We need a semi-dry blotter with plate electrodes for protein and nucleic acid labs that transfer gels onto membranes every day. People lay a sandwich of wet paper, membrane, gel and more wet paper between two level plates, with no buffer tank. It has to take one 200 x 200 mm gel or four of 100 x 100 mm, and sandwiches from 2 to 11 mm thick. They want it pressed evenly by hand, without tools, somewhere between 70 and 300 N in all. Runs last up to two hours at 0.8 mA per square centimetre of gel, from the lab's own supply, limited to 25 V DC. Its leads have straight shrouded sockets for 4 mm plugs 19 mm long, with sleeves 8.5 mm across.

Benches are crowded, so keep it within 290 x 330 mm and 75 mm high when closed, leads aside. Under 3 kg in all, please, and whatever has to be lifted to load it under 1.4 kg. It lives between 4 °C in the cold room and 40 °C, gets wet with transfer buffer holding up to 20% methanol, and is rinsed with distilled water and wiped dry. Nobody will autoclave it. Three things must not happen: someone reaching the sample while current flows, someone running it put together the wrong way round, and the plates touching when it's switched on empty.

We expect to sell 300 a year. We're a small lab equipment firm with our own plastics and metal workshop: lathes, mills, routers, lasers, presses, ovens, printers and a bonding bench. Moulders, foundries, spring makers and coating firms are all within reach.

## Design

**What the sandwich asks for**

A 200 x 200 mm gel is 400 cm², so 0.8 mA/cm² means 320 mA. I expect about 14 V across the wet stack, which makes 0.32 x 14 = 4.5 W. That is little heat for plates this size. The current is small too, so the metal can be thin. The harder demand is mechanical: the upper plate must stay parallel to the lower one anywhere in a 9 mm range of thickness, and press with 70 to 300 N.

A hinge at the back is the obvious lid, but it is parallel at only one thickness. With the pivot about 135 mm behind the middle of the gel and set for 2 mm, an 11 mm stack tilts the lid by 9 in 135. Across 200 mm the gap then differs by 13 mm. So the lid is loose. It comes straight down over two upright walls, front and rear, and the stack itself sets the height.

The lid's own weight gives only about 12 N. Toggle latches on the sides, at some 20 mm each, would take the width from 262 to 302 mm, over the limit. I use two M6 nylon thumb screws that pass down through the lid into the base, one in the middle of each side. With a friction factor of 0.2, 50 N mm on each gives 50 / (0.2 x 6) = 42 N, or 83 N for the pair, and 150 N mm gives 250 N. A 14 mm knurled head gives fingers little leverage, but sets no limit.

**One screw length for every stack**

The base is a 12 mm acrylic slab on 10 mm feet. Empty, the lid's top is 42.9 mm above the bench; on an 11 mm stack it is at 52.8 mm. A 40 mm screw then reaches 9.2 mm into the slab at the thickest stack, and its tip stays 2.9 mm off the bench when empty. A 45 mm screw would hit the bench, and a 35 mm one would hold by only 4.2 mm.

**The two plates**

At the anode, stainless steel would dissolve into the buffer. I take 0.91 mm titanium grade 2 with 2 µm of platinum: 20.7² cm² x 0.0002 cm x 21.4 g/cm³ is about 2 g. The cathode is protected by its polarity, so stainless steel 316 of the same thickness will do. Titanium of 0.91 mm has about 0.6 milliohm per square, so the plate loses next to nothing at 320 mA.

Acrylic expands much more than either metal. From 22 to 40 °C, the anode's edge lags the slab by 103.5 x 61e-6 x 18 = 0.11 mm. Rigid cement would crack or bow the plate, so each plate lies on 1 mm double-sided foam tape. A 1.5 mm silicone seam round the anode keeps buffer from creeping under it and moves by about 8%.

Round the anode sits a 3 mm acrylic frame with a 210 mm square opening. Tape and plate come to 1.91 mm, so the frame stands 1.09 mm above the anode. The cathode is 234 mm wide and cannot enter the opening. In an empty unit it lands on insulating plastic, and the thinnest stack still lifts it clear.

**Stiffness above the stack**

A 4 mm lid alone would bend between the screws. I cement a 12 mm block under it; per width, solid 12 mm sheet is 27 times as stiff as 4 mm. A solid block would bring the lifted part to about 1.5 kg, too much. Sixteen pockets 9 mm deep take out about 340 g and leave ribs, the widest running from screw to screw. Plate and block are scalloped at the sides so that the block backs the lid 5 mm from each screw's axis.

**Where the leads go in**

A plug standing on the lid would reach 52.8 + 22 = 74.8 mm, which uses up the height limit, and its lead would lock nothing. Instead the cathode's plug lies level under the lid, facing a window in the front wall. The black lead enters through the window. If someone lifts the lid straight up, the sleeve meets the window's top edge while the lid is still on its walls. The lead has to come off first, and that breaks the circuit. The block's thickness makes room for the sleeve under the lid.

The anode's plug stands upright at the front left, and the red lead reaches it through a red bush in the lid. A second bush in the frame works as a collar and keeps spills off the terminal; two drains let rinse water out. At both plugs the plate's own tab is clamped between a wave washer and a nut, metal on metal, and the nut sits in a slot so the plug can be tightened from outside.

For the wrong way round, the front wall is 6 mm and the rear one 4 mm, with slots of 7.5 and 5 mm. A reversed lid hangs up on the front wall. Its bush is then away from the anode's plug and its own plug faces a wall with no window, so neither lead can be connected.

**Making 300 a year**

Moulds for parts this large won't pay at that number, so nearly everything is sheet. Slab, frame, walls and block are routed; the frame is faced to thickness because that sets the empty gap. The lid is laser-cut and bent hot, with its slots routed afterwards because they run into the bends. Lid and frame are annealed so that cement and methanol don't craze them. The anode is laser-cut, its tab joggled on the brake, then blasted, etched and coated. The cathode is punched, dimpled for flush screw heads, bent and passivated. The bushes are turned. Plugs, screws, nuts, washers, feet and warning labels are bought.

Assembly starts with a nut in the slab, then tape, anode and frame. The frame is cemented and screwed before the silicone is poured, since it forms the seam's outer edge. Collar, washer and plug follow, then the walls and feet. The block is centred under the lid in a jig and cemented; bush and labels go on; then nut, tape, cathode, its four screws, washer and plug.

**Check against the brief**

- Gel size: met. The opening is 210 mm square and the anode 207 mm.
- Stacks of 2 to 11 mm: met. At 2 mm the cathode clears the frame by 2 - 1.09 = 0.91 mm; at 11 mm the front wall still reaches 5.2 mm above the lid's underside.
- 70 to 300 N by hand: 83 to 250 N by calculation, to be tested. Nothing stops a strong hand from going further, and 180 N mm on each screw already makes 300 N. The screws need heads that slip below that torque; the model has none yet.
- Even pressure: not yet met on thin stacks, to be tested on thicker ones. The screws pull only at mid-side, and I estimate a bow of about 0.6 mm between lid and slab at 250 N. That matters on a 2 mm stack, so thin stacks want a light turn. This stays open: slab and block must be made stiffer, and by how much has to be worked out.
- Two hours at 320 mA: to be tested for warming and contact resistance.
- Daily use: not shown. The thumb screws run in threads cut straight into the acrylic slab, whose wear needs a life test.
- Closed size: met, 262 x 296 x 66 mm, the rear wall being the highest point.
- Mass: about 2.5 kg in all and 1.2 kg lifted, both inside the limits by calculation; to be weighed.
- Leads: plug sizes met. On an 11 mm stack the red sleeve sinks about 34 mm below the bush's top, so short sleeves will be hard to grip; to be tried with the labs' leads. The lid's 1.5 mm of sideways play is also more than the sleeve's 1.25 mm in the bush, so the screws go in first; they hold the lid within 1 mm.
- No reaching the sample under current: not yet met. The black lead stops a straight lift, but once the screws are undone the rear of the lid may still tip up with both leads in. Before release, the design must change so that the circuit opens before the lid clears the rear wall. Still to be worked out is a contact at the rear that stays closed over the whole 9 mm range of stacks, yet parts within the 17 mm that the lid rises from an 11 mm stack to the top of that wall, and that buffer can't bridge. Leads can also be pushed onto both plugs with the lid off, but the circuit is then open and the supply stays within 25 V.
- Wrong way round: met for the lid, not yet for the leads. The two plugs are alike, so only the red bushes warn against swapped leads. Before release, a series diode must be added to block reversed current. Its place has to be worked out: each plate's tab is clamped straight to its plug, so one of these joints must be split and insulated, and the diode sealed against buffer. The model still lacks both this diode and the change that opens the circuit before the lid clears the rear wall.
- Plates apart when empty: met, 1.09 mm by nominal sizes. With tape and plate 10% thick and the frame 10% thin, 0.6 mm is left.
- 4 to 40 °C, buffer and methanol: to be tested. Slab and block are not annealed, and the block's edges get wet; if they craze, both must be annealed too. Rinsing and wiping dry are also to be tested, as the edge of the cathode's tape and the notch for its nut are open to buffer and would need sealing if it stays there. The platinum takes no abrasive cleaning.

design.py (build123d, millimetres) builds the pieces and their assembly, and ends with product, the parts list, where each made piece names the folder of its shop programs. Its other words: bodies: what moves as one, the first standing still; joins: how the copies of a body hold; joints: a tree, each at 0 in the pose drawn; stops: copies that meet at the end of a range; order: each copy with the way it comes from, and how far; show: about six seconds of the product at work; beside: lies by the product; in_place: wound, tied or threaded where it sits; carries: the load of its use; yearly: how many are made in a year; spec: the ratings, loads, sizes and flows of such a product.

FILE: design.py
"""Semi-dry blotter with plate electrodes, 200 x 200 mm."""
from math import atan, cos, degrees, radians, sqrt, tan

from build123d import *


# Base: a slab on four feet, with a frame and two walls screwed and cemented to it
WIDTH, DEPTH, SLAB_T = 250, 264, 12
FOOT_D, FOOT_TIP_D, FOOT_H, FOOT_R = 20, 15.5, 10, 3
FOOT_X, FOOT_Y = 112, 121
FRONT_T, REAR_T = 6, 4  # extruded sheet, within 5%; the front wall doesn't enter the rear slot, which keys the lid
WALL_H, WALL_R = 44, 5
WALL_LEAD_IN = 1  # for the lid's slots
WALL_SCREW_X, WALL_SCREW_Z, WALL_SCREW_L = 113.5, 7, 12
EDGE_TAP, EDGE_DRILL = 9, 11  # depths of the wall screws' holes
TONGUE_W, TONGUE_H, TONGUE_ANGLE, TONGUE_ROOT_R = 230, 12, 70, 3
WINDOW_W, WINDOW_H, WINDOW_Z, WINDOW_R = 13, 22, 28, 2
FRAME_T, OPENING, RELIEF_D = 3, 210, 4
FRAME_SCREW_X, FRAME_SCREW_Y, SCREW_L = 118.5, 122, 12
CLAMP_X, CLAMP_LEAD_IN = 115, 0.5

# Electrodes: each is bonded all over. With no stack, the cathode lands on the frame, 1.1 clear of the platinised anode
PLATE_T, TAPE_T = 0.91, 1  # 20 gauge sheet on double-sided tape, which takes up the acrylic's greater expansion
ANODE, PLATE_R = 207, 1  # a seam of silicone fills the gap to the frame
CATHODE_W, CATHODE_D = 234, 207
SCALLOP_R, SCALLOP_DEPTH = 50, 8
CATHODE_SCREW_X, CATHODE_SCREW_Y = 110, 96.5
DIMPLE_H, DIMPLE_HOLE = 2, 5  # the sheet is dimpled to carry the flush heads
DIMPLE_CLEAR, DIMPLE_SINK, CEMENT_TRAP = 10, 8, 6  # room for a dimple in tape and block, and for spare cement at the thread's far end
BLOCK_T = 12
POCKET_W, POCKET_D, POCKET_H, POCKET_R = 49, 41, 9, 7  # they lighten the block; the lid closes them
RIB, MIDDLE_RIB = 5, 10  # the middle one runs from thumb screw to thumb screw

# Terminals: a plug, a wave washer and a nut clamp each plate's tab. The nut lies in a slot that keeps it from turning, so the plug is tightened or changed from outside
NUT_SLOT_W, STUD_HOLE = 7.2, 4.2
CATHODE_PIN_X, CATHODE_PIN_Z = 95, 7
TAB_W, TAB_H, TAB_BEND_R = 14, 12, 1
BLOCK_RIM = TAB_BEND_R  # it backs the tab and guards the plate's edge
NOTCH_DEPTH, NOTCH_R, STUD_DEPTH = 5.5, 2.5, 9.5  # for the nut and the stud in the block
ANODE_PIN = (-87, -121)  # under the lead bush, inside a collar that keeps spills out
ANODE_TAB_W, ANODE_TAB_R = 10, 3
JOGGLE, JOGGLE_ANGLE, JOGGLE_R = 3.5, 30, 2  # the anode's tab steps down and passes under the frame
CHANNEL_W, CHANNEL_L, CHANNEL_R, POTTED_L = 16, 25, 3.5, 9.5  # the tab's channel in the slab
GATE_L = 5  # the channel is potted through this gate in the frame
NUT_SLOT_L, NUT_SLOT_H, NUT_SLOT_R = 15, 6, 3.5  # in the slab
DRAIN_D, DRAIN_X = 3, 5.5  # rinse water leaves the collar through the slab

# Lid: its slots slide on the walls, and the red lead reaches the anode pin through the bush
LID_W, LID_L, LID_H, LID_T = 262, 296, 40, 4
BEND_R, FLANGE_R = 4, 5
SLOT_L, SLOT_R = WIDTH + 3, 2
FRONT_SLOT_W, REAR_SLOT_W = FRONT_T + 1.5, REAR_T + 1
CLAMP_HOLE = 8
RECESS_R, RECESS_DEPTH = 50, 10
ARC_R, ARC_W, ARC_ANGLE = 67, 6, 75
BUSH_D, BUSH_H, BUSH_R, BUSH_BORE, BUSH_CHAMFER = 20, 5, 3, 11, 0.5
BUSH_SEAT, CEMENT = 15, 0.2
LABEL_SIDE, LABEL_T, LABEL_X, LABEL_Y = 24, 0.2, 110, -120

# Terminal pin: a bought 4 mm plug, 19 long, for a shrouded lead socket
PIN_D, PIN_L, PIN_NOSE, HEX_AF, HEX_H = 3.9, 19, 1.5, 6, 3
CROWN_D, LANTERN_L, SLIT_W = 4.4, 13, 0.6  # the socket closes the lantern spring to 4; it is drawn solid with its core
TAIL_L, TAIL_CHAMFER = 10, 0.5  # M4 stud

# Fasteners: thread, tap drill, clearance hole, countersink
M3, M3_CORE, M3_CLEAR, M3_SINK = 3, 2.5, 3.4, 6.72
M4, M4_CORE, M4_CLEAR, M4_SINK = 4, 3.3, 4.5, 8.96
M6, M6_CORE, M6_CLEAR, M6_PITCH = 6, 5, 6.6, 1
THUMB_L, THUMB_HEAD_D, THUMB_HEAD_H, THUMB_FLUTES = 40, 14, 6, 30
WASHER_D, WASHER_BORE, WAVE_T, NUT_AF, NUT_H = 9, 4.3, 0.5, 7, 3.2

# Heights over the bench, with the lid closed on the frame
SLAB_TOP = FOOT_H + SLAB_T
ANODE_Z = SLAB_TOP + TAPE_T
FRAME_TOP = SLAB_TOP + FRAME_T
BLOCK_Z = FRAME_TOP + PLATE_T + TAPE_T
LID_TOP = BLOCK_Z + BLOCK_T + LID_T

LID_R = BEND_R + LID_T
PIN_TIP = HEX_H + PIN_L
STUD_Z = CATHODE_PIN_Z - PLATE_T - TAPE_T  # over the block's underside
JOGGLE_SETBACK = (JOGGLE_R + PLATE_T / 2) * tan(radians(JOGGLE_ANGLE / 2))
JOGGLE_RUN = JOGGLE / tan(radians(JOGGLE_ANGLE))
ANODE_TAB_END = ANODE_PIN[1] - ANODE_TAB_W / 2
TAB_Y = -CATHODE_D / 2 - TAB_BEND_R  # inner face of the cathode's tab

ON_FLOOR = (Align.CENTER, Align.CENTER, Align.MIN)
HANGING = (Align.CENTER, Align.CENTER, Align.MAX)


def corners(x, y):
    return [(-x, -y), (x, -y), (x, y), (-x, y)]


FRAME_SCREWS = corners(FRAME_SCREW_X, FRAME_SCREW_Y)
CATHODE_SCREWS = corners(CATHODE_SCREW_X, CATHODE_SCREW_Y)
RELIEFS = corners(OPENING / 2 - RELIEF_D / 4, OPENING / 2 - RELIEF_D / 4)
CLAMPS = [(-CLAMP_X, 0), (CLAMP_X, 0)]
WALL_SCREWS = [(-WALL_SCREW_X, WALL_SCREW_Z), (WALL_SCREW_X, WALL_SCREW_Z)]
CHANNEL = (ANODE_PIN[0], -(ANODE + CHANNEL_L) / 2)
DRAINS = [(ANODE_PIN[0] + x, ANODE_PIN[1]) for x in (-DRAIN_X, DRAIN_X)]
POCKETS = [place for i in (0, 1) for j in (0, 1) for place in corners((i + 0.5) * (POCKET_W + RIB), (MIDDLE_RIB + POCKET_D) / 2 + j * (POCKET_D + RIB))]


def channel_outline():
    with BuildSketch() as outline:
        with Locations(CHANNEL):
            RectangleRounded(CHANNEL_W, CHANNEL_L, CHANNEL_R)
    return outline.sketch


def make_base_plate():
    with BuildPart() as plate:
        Box(WIDTH, DEPTH, SLAB_T, align=ON_FLOOR)
        extrude(Pos(Z=SLAB_T) * channel_outline(), -JOGGLE, mode=Mode.SUBTRACT)
        with BuildSketch(Plane.XY.offset(SLAB_T)), Locations(ANODE_PIN):
            RectangleRounded(NUT_SLOT_L, NUT_SLOT_W, NUT_SLOT_R)
        extrude(amount=-NUT_SLOT_H, mode=Mode.SUBTRACT)
        with Locations(Plane.XY.offset(SLAB_T)):
            with Locations(*FRAME_SCREWS):
                Hole(M4 / 2)
            with Locations(*CLAMPS):
                CounterSinkHole(M6 / 2, M6_CLEAR / 2, counter_sink_angle=90)
            with Locations(ANODE_PIN):
                Hole(M4_CLEAR / 2)
            with Locations(*DRAINS):
                Hole(DRAIN_D / 2)
        for turn in (0, 180):
            with Locations(Rot(Z=turn) * Plane.XZ.offset(DEPTH / 2).location), Locations(*WALL_SCREWS):
                Hole(M3 / 2, EDGE_TAP)
                Hole(M3_CORE / 2, EDGE_DRILL)
    return plate.part


def front_wall_outline():
    with BuildSketch() as outline:
        RectangleRounded(WIDTH, WALL_H, WALL_R, align=(Align.CENTER, Align.MIN))
        with Locations((CATHODE_PIN_X, WINDOW_Z)):  # the black lead passes here and keeps the lid from coming off
            RectangleRounded(WINDOW_W, WINDOW_H, WINDOW_R, mode=Mode.SUBTRACT)
    return outline.sketch


def rear_wall_outline():
    with BuildSketch() as outline:
        RectangleRounded(WIDTH, WALL_H, WALL_R, align=(Align.CENTER, Align.MIN))
        with Locations((0, WALL_H)):
            Trapezoid(TONGUE_W, TONGUE_H, TONGUE_ANGLE, align=(Align.CENTER, Align.MIN))
        fillet(outline.vertices().group_by(Axis.Y)[-1], WALL_R)
        fillet(outline.vertices().filter_by(lambda v: abs(v.Y - WALL_H) + abs(abs(v.X) - TONGUE_W / 2) < 0.01), TONGUE_ROOT_R)
    return outline.sketch


def wall(outline, thickness):
    with BuildPart() as plate:
        extrude(outline, thickness)
        chamfer([edge for face in plate.faces().filter_by(Plane.XY) for edge in face.outer_wire().edges()], WALL_LEAD_IN)
        with Locations(Plane.XY.offset(thickness)), Locations(*WALL_SCREWS):
            CounterSinkHole(M3_CLEAR / 2, M3_SINK / 2, counter_sink_angle=90)
    return plate.part


def make_front_wall():
    return wall(front_wall_outline(), FRONT_T)


def make_rear_wall():
    return wall(rear_wall_outline(), REAR_T)


def anode_outline():
    with BuildSketch() as outline:
        RectangleRounded(ANODE, ANODE, PLATE_R)
    return outline.sketch


def make_anode():
    knee, middle = -ANODE / 2 - JOGGLE_SETBACK, PLATE_T / 2
    with BuildPart() as anode:
        extrude(anode_outline(), PLATE_T)
        with BuildSketch(Plane.YZ.offset(ANODE_PIN[0])):  # terminal tab
            with BuildLine():
                FilletPolyline((0, middle), (knee, middle), (knee - JOGGLE_RUN, middle - JOGGLE), (ANODE_TAB_END, middle - JOGGLE), radius=JOGGLE_R + middle)
            trace(line_width=PLATE_T)
        extrude(amount=ANODE_TAB_W / 2, both=True)
        fillet(anode.edges().filter_by(Axis.Z).group_by(Axis.Y)[0], ANODE_TAB_R)
        with Locations(ANODE_PIN):
            Hole(M4_CLEAR / 2)
    return anode.part


def make_anode_tape():
    with BuildPart() as tape:
        extrude(anode_outline(), TAPE_T)
    return tape.part


def gate_outline():
    with BuildSketch() as outline:
        with Locations((ANODE_PIN[0], -OPENING / 2)):
            RectangleRounded(CHANNEL_W, 2 * GATE_L, CHANNEL_R)
    return outline.sketch


def frame_opening():
    with BuildSketch() as outline:
        Rectangle(OPENING, OPENING)
        with Locations(*RELIEFS):
            Circle(RELIEF_D / 2)
        add(gate_outline())
    return outline.sketch


def make_anode_seal():
    anode = Pos(Z=TAPE_T) * make_anode()
    with BuildPart() as seal:
        with BuildSketch():  # seam, level with the anode's face
            add(frame_opening())
            add(anode_outline(), mode=Mode.SUBTRACT)
        extrude(amount=TAPE_T + PLATE_T)
        extrude(channel_outline(), -JOGGLE)  # potting round the tab
        split(bisect_by=Plane.XZ.offset(ANODE / 2 + POTTED_L), keep=Keep.BOTTOM)
        add(anode, mode=Mode.SUBTRACT)
    return seal.part


def make_frame():
    with BuildPart() as frame:
        with BuildSketch():
            Rectangle(WIDTH, DEPTH)
            add(frame_opening(), mode=Mode.SUBTRACT)
        extrude(amount=FRAME_T)
        with Locations(Plane.XY.offset(FRAME_T)):
            with Locations(*FRAME_SCREWS):
                CounterSinkHole(M4_CLEAR / 2, M4_SINK / 2, counter_sink_angle=90)
            with Locations(*CLAMPS):
                CounterSinkHole(M6_CLEAR / 2, M6_CLEAR / 2 + CLAMP_LEAD_IN, counter_sink_angle=90)
            with Locations(ANODE_PIN):  # seat of the collar
                Hole(BUSH_SEAT / 2)
    return frame.part


def flange_outline():
    """One flange, from its tip at y = 0 up to the lid's top."""
    with BuildSketch() as outline:
        Rectangle(LID_L, LID_H, align=(Align.CENTER, Align.MIN))
        fillet(outline.vertices().group_by(Axis.Y)[0], FLANGE_R)
        with Locations((0, RECESS_DEPTH - RECESS_R)):  # finger recess
            Circle(RECESS_R, mode=Mode.SUBTRACT)
        SlotArc(CenterArc((0, RECESS_DEPTH - RECESS_R), ARC_R, 90 - ARC_ANGLE / 2, ARC_ANGLE, mode=Mode.PRIVATE), ARC_W, mode=Mode.SUBTRACT)
    return outline.sketch


def wall_slots():
    with BuildSketch() as slots:
        with Locations((0, -(DEPTH + FRONT_T) / 2)):
            RectangleRounded(SLOT_L, FRONT_SLOT_W, SLOT_R)
        with Locations((0, (DEPTH + REAR_T) / 2)):
            RectangleRounded(SLOT_L, REAR_SLOT_W, SLOT_R)
    return slots.sketch


def make_lid():
    with BuildPart() as lid:
        with BuildSketch(Plane.XZ) as section:
            Rectangle(LID_W, LID_H, align=(Align.CENTER, Align.MAX))
            with Locations((0, -LID_T)):
                Rectangle(LID_W - 2 * LID_T, LID_H, align=(Align.CENTER, Align.MAX), mode=Mode.SUBTRACT)
            fillet(section.vertices().group_by(Axis.Y)[-1], LID_R)
            fillet(section.vertices().filter_by_position(Axis.Y, -LID_T - 0.1, -LID_T + 0.1), BEND_R)
        extrude(amount=LID_L / 2, both=True)
        extrude(Plane.YZ.shift_origin((0, 0, -LID_H)) * flange_outline(), LID_W, both=True, mode=Mode.INTERSECT)
        extrude(wall_slots(), -LID_R, mode=Mode.SUBTRACT)
        with Locations(*CLAMPS):
            Hole(CLAMP_HOLE / 2)
        with Locations(ANODE_PIN):
            Hole(BUSH_SEAT / 2)
    return lid.part


def cathode_outline(rim=0):
    reach = CATHODE_W / 2 - SCALLOP_DEPTH + SCALLOP_R
    with BuildSketch() as outline:
        RectangleRounded(CATHODE_W + 2 * rim, CATHODE_D + 2 * rim, PLATE_R + rim)
        with Locations((-reach, 0), (reach, 0)):  # the thumb screws pass here
            Circle(SCALLOP_R - rim, mode=Mode.SUBTRACT)
    return outline.sketch


def notch_outline():
    with BuildSketch() as outline:
        with Locations((CATHODE_PIN_X, TAB_Y)):
            RectangleRounded(NUT_SLOT_W, 2 * NOTCH_DEPTH, NOTCH_R)
    return outline.sketch


def make_cathode_block():
    with BuildPart() as block:
        extrude(cathode_outline(BLOCK_RIM), BLOCK_T)
        extrude(notch_outline(), BLOCK_T, mode=Mode.SUBTRACT)
        with BuildSketch(Plane.XY.offset(BLOCK_T)), Locations(*POCKETS):
            RectangleRounded(POCKET_W, POCKET_D, POCKET_R)
        extrude(amount=-POCKET_H, mode=Mode.SUBTRACT)
        with Locations(*CATHODE_SCREWS):
            with Locations(Rot(X=180)):
                CounterSinkHole(M4 / 2, DIMPLE_SINK / 2, counter_sink_angle=90)
            with Locations(Pos(Z=BLOCK_T)):
                CounterSinkHole(M4 / 2, CEMENT_TRAP / 2, counter_sink_angle=90)
        with Locations(Plane.XZ.offset(-TAB_Y)), Locations((CATHODE_PIN_X, STUD_Z)):
            Hole(STUD_HOLE / 2, STUD_DEPTH)
    return block.part


def make_cathode_tape():
    with BuildPart() as tape:
        extrude(cathode_outline(), TAPE_T)
        with Locations(*CATHODE_SCREWS):
            Hole(DIMPLE_CLEAR / 2)
    return tape.part


def make_cathode():
    with BuildPart() as cathode:
        extrude(cathode_outline(), PLATE_T)
        with BuildSketch(Plane.YZ.offset(CATHODE_PIN_X)):  # terminal tab
            with BuildLine():
                FilletPolyline((0, PLATE_T / 2), (TAB_Y - PLATE_T / 2, PLATE_T / 2), (TAB_Y - PLATE_T / 2, TAB_H), radius=TAB_BEND_R + PLATE_T / 2)
            trace(line_width=PLATE_T)
        extrude(amount=TAB_W / 2, both=True)
        fillet(cathode.edges().filter_by(Axis.Y).group_by(Axis.Z)[-1], PLATE_R)
        with Locations(Plane.XZ.offset(-TAB_Y)), Locations((CATHODE_PIN_X, CATHODE_PIN_Z)):
            Hole(M4_CLEAR / 2, 2 * PLATE_T)
        with Locations(*CATHODE_SCREWS):
            with Locations(Pos(Z=PLATE_T)):
                Cone(M4_SINK / 2, M4_SINK / 2 - DIMPLE_H, DIMPLE_H, align=ON_FLOOR)
            with Locations(Rot(X=180)):
                CounterSinkHole(DIMPLE_HOLE / 2, M4_SINK / 2, counter_sink_angle=90)
    return cathode.part


def make_terminal_pin():
    middle = HEX_H + PIN_L / 2
    with BuildPart() as pin:
        with BuildSketch(Plane.XZ):  # the lantern spring's four leaves
            with BuildLine():
                low, high = (PIN_D / 2, middle - LANTERN_L / 2), (PIN_D / 2, middle + LANTERN_L / 2)
                ThreePointArc(low, (CROWN_D / 2, middle), high)
                Polyline(low, (0, low[1]), (0, high[1]), high)
            make_face()
        revolve()
        with Locations(Pos(Z=middle) * Rot(Z=45), Pos(Z=middle) * Rot(Z=-45)):
            Box(SLIT_W, 2 * CROWN_D, LANTERN_L - 2, mode=Mode.SUBTRACT)
        Cylinder(PIN_D / 2, PIN_TIP, align=ON_FLOOR)
        fillet(pin.edges().sort_by(Axis.Z)[-1], PIN_NOSE)
        with BuildSketch():
            RegularPolygon(HEX_AF / 2, 6, major_radius=False)
        extrude(amount=HEX_H)
        Cylinder(M4 / 2, TAIL_L, align=HANGING)
        chamfer(pin.edges().sort_by(Axis.Z)[0], TAIL_CHAMFER)
    return pin.part


def make_lead_bush():
    with BuildPart() as bush:
        Cylinder(BUSH_D / 2, BUSH_H, align=ON_FLOOR)
        fillet(bush.edges().sort_by(Axis.Z)[-1], BUSH_R)
        Cylinder((BUSH_SEAT - CEMENT) / 2, LID_T, align=HANGING)
        Hole(BUSH_BORE / 2)
        chamfer(bush.faces().sort_by(Axis.Z)[-1].inner_wires().edges(), BUSH_CHAMFER)
    return bush.part


def make_thumb_screw():
    with BuildPart() as screw:
        Cylinder(THUMB_HEAD_D / 2, THUMB_HEAD_H, align=ON_FLOOR)
        chamfer(screw.edges().filter_by(GeomType.CIRCLE), 0.5)
        with PolarLocations(THUMB_HEAD_D / 2, THUMB_FLUTES):
            Box(0.5, 0.5, THUMB_HEAD_H, rotation=(0, 0, 45), align=ON_FLOOR, mode=Mode.SUBTRACT)
        Cylinder(M6 / 2, THUMB_L, align=HANGING)
        chamfer(screw.edges().sort_by(Axis.Z)[0], 0.6)
    return screw.part


def countersunk_screw(d, head_d, length):
    with BuildPart() as screw:
        Cone(d / 2, head_d / 2, (head_d - d) / 2, align=HANGING)
        Cylinder(d / 2, length, align=HANGING)
        with BuildSketch():
            RegularPolygon(0.32 * d, 6, major_radius=False)
        extrude(amount=-0.4 * d, mode=Mode.SUBTRACT)
    return screw.part


def make_plate_screw():
    return countersunk_screw(M4, M4_SINK, SCREW_L)


def make_wall_screw():
    return countersunk_screw(M3, M3_SINK, WALL_SCREW_L)


def make_nut():
    with BuildPart() as nut:
        with BuildSketch():
            RegularPolygon(NUT_AF / 2, 6, major_radius=False)
        extrude(amount=NUT_H)
        Hole(M4 / 2)
    return nut.part


def make_wave_washer():
    with BuildPart() as washer:  # drawn pressed flat
        Cylinder(WASHER_D / 2, WAVE_T, align=ON_FLOOR)
        Hole(WASHER_BORE / 2)
    return washer.part


def make_foot():
    with BuildPart() as foot:
        Cone(FOOT_TIP_D / 2, FOOT_D / 2, FOOT_H, align=HANGING)
        fillet(foot.edges().sort_by(Axis.Z)[0], FOOT_R)
    return foot.part


def make_warning_label():
    with BuildPart() as label:
        with BuildSketch() as outline:
            RegularPolygon(LABEL_SIDE / sqrt(3), 3, rotation=90)
            fillet(outline.vertices(), 0.5)
        extrude(amount=LABEL_T)
    return label.part


LID_AT, LID_HEADING = (-223, 113), 68
OPEN = Pos(*LID_AT, LID_W / 2) * Rot(Z=LID_HEADING - 90) * Rot(Y=-90) * Pos(Z=-LID_TOP)
FRONT = Pos(0, -DEPTH / 2, FOOT_H) * Rot(X=90)
REAR = Rot(Z=180) * FRONT
ON_ANODE = Pos(*ANODE_PIN, ANODE_Z - JOGGLE)
ON_TAB = OPEN * Pos(CATHODE_PIN_X, TAB_Y, FRAME_TOP + CATHODE_PIN_Z) * Rot(X=90) * Rot(Z=90)
TABS = [ON_ANODE, ON_TAB]

SCREW_DIP = degrees(atan((THUMB_HEAD_D - M6) / 2 / THUMB_L))
SCREW_Z = THUMB_HEAD_D / 2 * cos(radians(SCREW_DIP))
SCREW_PLACES = [(179, -71, -62), (200, -61, -46)]  # x, y, heading
LYING = [Pos(x, y, SCREW_Z) * Rot(Z=heading) * Rot(Y=90 - SCREW_DIP) for x, y, heading in SCREW_PLACES]

if __name__ == "__main__":
    plate_screw, wall_screw, pin, nut = make_plate_screw(), make_wall_screw(), make_terminal_pin(), make_nut()
    foot, label, thumb_screw, bush, washer = make_foot(), make_warning_label(), make_thumb_screw(), make_lead_bush(), make_wave_washer()
    assembly = Compound(children=[
        Pos(Z=FOOT_H) * make_base_plate(),  # Base plate-1
        FRONT * make_front_wall(),  # Front wall-1
        REAR * make_rear_wall(),  # Rear wall-1
        *[side * Pos(x, z, t) * wall_screw for side, t in ((FRONT, FRONT_T), (REAR, REAR_T)) for x, z in WALL_SCREWS],  # Wall screw
        *[Pos(x, y, FOOT_H) * foot for x, y in corners(FOOT_X, FOOT_Y)],  # Foot
        Pos(Z=SLAB_TOP) * make_anode_tape(),  # Anode tape-1
        Pos(Z=ANODE_Z) * make_anode(),  # Anode-1
        Pos(Z=SLAB_TOP) * make_anode_seal(),  # Anode seal-1
        Pos(Z=SLAB_TOP) * make_frame(),  # Frame-1
        *[Pos(x, y, FRAME_TOP) * plate_screw for x, y in FRAME_SCREWS],  # Frame screw
        Pos(*ANODE_PIN, FRAME_TOP) * bush,  # Terminal collar-1
        OPEN * Pos(Z=LID_TOP) * make_lid(),  # Lid-1
        OPEN * Pos(*ANODE_PIN, LID_TOP) * bush,  # Lead bush-1
        *[OPEN * Pos(x, LABEL_Y, LID_TOP) * label for x in (-LABEL_X, LABEL_X)],  # Warning label
        OPEN * Pos(Z=BLOCK_Z) * make_cathode_block(),  # Cathode block-1
        OPEN * Pos(Z=FRAME_TOP + PLATE_T) * make_cathode_tape(),  # Cathode tape-1
        OPEN * Pos(Z=FRAME_TOP) * make_cathode(),  # Cathode-1
        *[OPEN * Pos(x, y, FRAME_TOP) * Rot(X=180) * plate_screw for x, y in CATHODE_SCREWS],  # Cathode screw
        *[tab * Pos(Z=PLATE_T + WAVE_T) * pin for tab in TABS],  # Terminal pin
        *[tab * Pos(Z=PLATE_T) * washer for tab in TABS],  # Wave washer
        *[tab * Pos(Z=-NUT_H) * nut for tab in TABS],  # Nut
        *[place * thumb_screw for place in LYING],  # Thumb screw
    ])


def carried(body, start, seat, after):
    """A hand's move from the bench: one swing to a place plumb over the seat, then straight down."""
    move = seat * start.inverse()
    turn = move.wrapped.Transformation().GetRotation()
    about = Vector(turn.X(), turn.Y(), turn.Z()).normalized() * (1 if turn.W() > 0 else -1)
    angle = abs(turn.GetRotationAngle())
    drop = move.position.dot(about) / about.Z
    across = move.position - Vector(0, 0, drop)
    at = (across + about.cross(across) / tan(angle / 2)) / 2
    return {"name": body, "type": "turn-slide", "on": "base", "moves": body, "at": at, "axis": [0, 0, 1], "about": about, "loose": True, "holds_by": "hand",
            "range": {"turn": [0, degrees(angle)], "slide": [drop, 0]}, "after": {**after, f"{body}.turn": degrees(angle)}}


def copies(name, count):
    return [f"{name}-{n + 1}" for n in range(count)]


def put(names, way, travel=30):
    return {"put": names, "from": way, "travel": travel}


def act(name, move, grip, at, by, curve):
    return {"act": name, **move, "from": curve[0][0], "to": curve[-1][0], "grip": grip, "at": at, "hold": "Base plate-1", "by": by, "curve": curve, "source": "worked"}


LID = carried("lid", OPEN, Location(), {})
LID_SWING, LID_DROP = LID["range"]["turn"][1], LID["range"]["slide"][0]
CLOSED = {"lid.turn": LID_SWING, "lid.slide": LID_DROP}
RIGHT = carried("right screw", LYING[1], Pos(*CLAMPS[1], LID_TOP) * Rot(Z=-90), CLOSED)
SCREW_SWING, SCREW_DROP = RIGHT["range"]["turn"][1], RIGHT["range"]["slide"][0]
LEFT = carried("left screw", LYING[0], Pos(*CLAMPS[0], LID_TOP) * Rot(Z=90), RIGHT["after"])
SCREWS = [LEFT, RIGHT]
UP, BACK = Vector(0, 0, 1), Vector(0, 1, 0)
LID_UP, LID_BACK = OPEN.z_axis.direction, OPEN.y_axis.direction
FLANGE_GRIP = (OPEN * Pos(LID_W / 2, 0, LID_TOP - LID_H + RECESS_DEPTH + 5)).position
RECESS_GRIP = (OPEN * Pos(LID_W / 2 - LID_T / 2, 0, LID_TOP - LID_H + RECESS_DEPTH)).position
SCREW_GRIP = (LYING[1] * Pos(Z=THUMB_HEAD_H / 2)).position
PIN_GRIP = (ON_ANODE * Pos(Z=PLATE_T + WAVE_T + PIN_TIP)).position
CLAMP_N = 250  # both thumb screws at 150 N mm
HOVER = 140  # the lid's height over its seat when it comes level
THREAD_RUN = SLAB_TOP + THUMB_L - LID_TOP
IN_SLOTS = [["Lid-1", "Front wall-1"], ["Lid-1", "Rear wall-1"]]
WHITE, NYLON, RED, TAPE = "#eeefe2 plastic", "#e6e0b4 plastic", "#c0141e plastic", "#d8dad0 plastic"

product = {
    "name": "Semi-dry blotter with plate electrodes",
    "yearly": 300,
    "pieces": {
        "Base plate": {"folder": "base_plate", "material": "acrylic", "finish": WHITE},
        "Front wall": {"folder": "front_wall", "material": "acrylic", "finish": WHITE},
        "Rear wall": {"folder": "rear_wall", "material": "acrylic", "finish": WHITE},
        "Frame": {"folder": "frame", "material": "acrylic", "finish": "#6f40fa plastic"},
        "Anode": {"folder": "anode", "material": "titanium grade 2", "finish": "platinum on titanium"},  # 2 um of platinum, about 2 g, on the etched face and tab
        "Anode tape": {"folder": "anode_tape", "material": "foam", "finish": TAPE},  # closed-cell acrylic foam, adhesive on both faces
        "Anode seal": {"folder": "anode_seal", "material": "silicone", "finish": "dark grey rubber"},
        "Terminal collar": {"folder": "lead_bush", "material": "acrylic", "finish": RED},  # a second lead bush
        "Lid": {"folder": "lid", "material": "acrylic", "finish": "#6428ff clear"},
        "Cathode block": {"folder": "cathode_block", "material": "acrylic", "finish": WHITE},
        "Cathode tape": {"folder": "cathode_tape", "material": "foam", "finish": TAPE},  # as under the anode
        "Cathode": {"folder": "cathode", "material": "stainless steel 316", "finish": "stainless steel"},
        "Lead bush": {"folder": "lead_bush", "material": "acrylic", "finish": RED},
        "Terminal pin": {"bought": "4 mm panel plug with lantern spring, M4 x 10 stud, gold-plated, 32 A", "material": "brass C360", "finish": "gold", "grams": 3.5,
                         "threads": [{"male": True, "d": M4, "pitch": 0.7, "from": [0, 0, 0], "to": [0, 0, -TAIL_L]}]},
        "Thumb screw": {"bought": "nylon knurled thumb screw M6 x 40", "material": "PA6", "finish": NYLON, "grams": 2.3,
                        "threads": [{"male": True, "d": M6, "pitch": M6_PITCH, "from": [0, 0, 0], "to": [0, 0, -THUMB_L]}]},
        "Frame screw": {"bought": "ISO10642 M4x12", "material": "PA6", "finish": NYLON},
        "Cathode screw": {"bought": "ISO10642 M4x12", "material": "PA6", "finish": NYLON},
        "Wall screw": {"bought": "ISO10642 M3x12", "material": "PA6", "finish": NYLON},
        "Nut": {"bought": "ISO4032 M4", "material": "stainless steel 316", "finish": "stainless steel"},
        "Wave washer": {"bought": "DIN137 M4", "material": "stainless spring steel 301", "finish": "stainless steel"},
        "Foot": {"bought": "self-adhesive rubber foot 20 x 10, 6 kg", "material": "polyurethane", "finish": "black rubber", "grams": 2.6},
        "Warning label": {"bought": "self-adhesive warning label, triangle 24 mm", "material": "polyester film", "finish": "#2a10d8 plastic", "grams": 0.07},
    },
    "bodies": {
        "base": ["Base plate-1"],
        "lid": ["Lid-1", "Lead bush-1", "Cathode block-1", "Cathode tape-1", "Cathode-1", "Terminal pin-2", "Wave washer-2", "Nut-2", *copies("Cathode screw", 4), *copies("Warning label", 2)],
        "left screw": ["Thumb screw-1"],
        "right screw": ["Thumb screw-2"],
    },
    "joins": [
        *[["Anode tape-1", name, "glue"] for name in ("Anode-1", "Base plate-1")],
        *[["Cathode tape-1", name, "glue"] for name in ("Cathode-1", "Cathode block-1")],
        *[["Anode seal-1", name, "glue"] for name in ("Anode-1", "Frame-1", "Base plate-1")],  # neutral-cure silicone on primed faces
        *[[name, "Base plate-1", "glue"] for name in ("Frame-1", "Front wall-1", "Rear wall-1")],  # two-part acrylic cement, as for block, bush and collar
        ["Terminal collar-1", "Frame-1", "glue"],
        *[[name, "Base plate-1", "glue"] for name in copies("Foot", 4)],
        *[[name, "Lid-1", "glue"] for name in ["Cathode block-1", "Lead bush-1", *copies("Warning label", 2)]],
    ],
    # The last 19 mm of a thumb screw's slide are 19 turns in the slab's M6 thread, whose friction then holds it, not the hand
    "joints": [LID, *SCREWS],
    "stops": [
        {"joint": "lid.slide", "at": LID_DROP, "between": ["Cathode-1", "Frame-1"]},  # empty; in use a stack of 1.5 to 12.5 mm stops it sooner
        *[{"joint": f"{screw['name']}.slide", "at": screw["range"]["slide"][0], "between": [name, "Lid-1"]} for screw, name in zip(SCREWS, copies("Thumb screw", 2))],
    ],
    "order": [
        {"put": ["Base plate-1"]},
        *[put([name], UP) for name in ("Nut-1", "Anode tape-1", "Anode-1", "Frame-1")], put(copies("Frame screw", 4), UP),
        {"put": ["Anode seal-1"], "in_place": "poured"},
        *[put([name], UP) for name in ("Terminal collar-1", "Wave washer-1", "Terminal pin-1")],
        put(["Front wall-1"], -BACK), put(["Wall screw-1", "Wall screw-2"], -BACK),
        put(["Rear wall-1"], BACK), put(["Wall screw-3", "Wall screw-4"], BACK),
        put(copies("Foot", 4), -UP),
        {"group": "lid", "steps": [
            {"put": ["Cathode block-1"]}, put(["Lid-1"], LID_UP, 50), put(["Lead bush-1", *copies("Warning label", 2)], LID_UP),  # cemented in a jig that centres the block
            *[put([name], -LID_UP, 50) for name in ("Nut-2", "Cathode tape-1", "Cathode-1")], put(copies("Cathode screw", 4), -LID_UP),
            *[put([name], -LID_BACK, 50) for name in ("Wave washer-2", "Terminal pin-2")]]},
        put(["@lid"], UP, 100), put(copies("Thumb screw", 2), UP),
    ],
    "show": [
        {"move": {"lid.turn": LID_SWING, "lid.slide": LID_DROP + HOVER}, "seconds": 2},
        {"move": {"lid.slide": LID_DROP}, "seconds": 1.2},
        {"move": {"right screw.turn": SCREW_SWING}, "seconds": 0.7},
        {"move": {"left screw.turn": LEFT["range"]["turn"][1]}, "seconds": 0.9},
        {"move": {f"{screw['name']}.slide": screw["range"]["slide"][0] for screw in SCREWS}, "seconds": 1.5},
    ],
    "beside": copies("Thumb screw", 2),
    "carries": [{"on": ["Anode-1"], "newtons": CLAMP_N + 60}],  # the thumb screws through the stack, the lid, and a hand on it
    "spec": {
        "volts": 14, "watts": 4.5, "grams": 2500,  # at 320 mA, from a separate supply that has the switch and the current limit
        "mates": [["Terminal pin-1", "4 mm plug"]],
        "wetted": ["Anode-1", "Anode seal-1", "Frame-1", "Terminal collar-1", "Cathode-1", "Cathode tape-1", "Cathode block-1", *copies("Cathode screw", 4), *copies("Frame screw", 4)],
        "meets": ["water", "transfer buffer with 20% methanol"], "range_c": [4, 40],
        "loads": [  # the thumb screws, fully tight
            *[{"on": "Lid-1", "newtons": CLAMP_N / 2, "way": -LID_UP, "at": (OPEN * Pos(x, y + CLAMP_HOLE / 2 + 1, LID_TOP)).position} for x, y in CLAMPS],
            *[{"on": "Base plate-1", "newtons": CLAMP_N / 2, "way": UP, "at": [x, y + M6 / 2, SLAB_TOP - SLAB_T / 2]} for x, y in CLAMPS],
        ],
        "acts": [
            act("lift", {"joint": "lid.turn"}, "Lid-1", FLANGE_GRIP, ["weight"], [[0, 11.5], [LID_SWING / 2, 10], [LID_SWING, 2.5]]),
            act("lower the lid over the walls", {"joint": "lid.slide"}, "Lid-1", RECESS_GRIP, IN_SLOTS, [[0, -11.5], [LID_DROP + 1, -11.5], [LID_DROP, 0]]),
            act("pick up a thumb screw", {"joint": "right screw.turn"}, "Thumb screw-2", SCREW_GRIP, ["weight"], [[0, 0.02], [SCREW_SWING, 0.02]]),
            act("set it on its thread", {"joint": "right screw.slide"}, "Thumb screw-2", SCREW_GRIP, ["weight"], [[0, -0.02], [SCREW_DROP + THREAD_RUN, -0.02]]),
            # On a 5 mm stack
            act("tighten it, 15 turns, N mm", {"mate": "M6 thread of the slab"}, "Thumb screw-2", SCREW_GRIP, ["M6 thread", "wet stack"], [[0, 5], [14 * 360, 8], [15 * 360, 100]]),
            act("push on a lead", {"mate": "4 mm socket"}, "Terminal pin-1", PIN_GRIP, ["lantern spring"], [[0, 0], [5, 0], [8, 10], [10, 7], [PIN_L, 7]]),
            act("pull off a lead", {"mate": "4 mm socket"}, "Terminal pin-1", PIN_GRIP, ["lantern spring"], [[PIN_L, 8], [PIN_L - 1, 7], [10, 7], [5, 0], [0, 0]]),
            act("undo a thumb screw, N mm", {"mate": "M6 thread of the slab"}, "Thumb screw-2", SCREW_GRIP, ["M6 thread", "wet stack"], [[15 * 360, 85], [14 * 360, 8], [0, 5]]),
            act("lift the lid off", {"joint": "lid.slide"}, "Lid-1", RECESS_GRIP, [*IN_SLOTS, "suction"], [[LID_DROP, 18.5], [LID_DROP + 3, 11.5], [LID_DROP + 50, 11.5]]),
        ],
    },
}
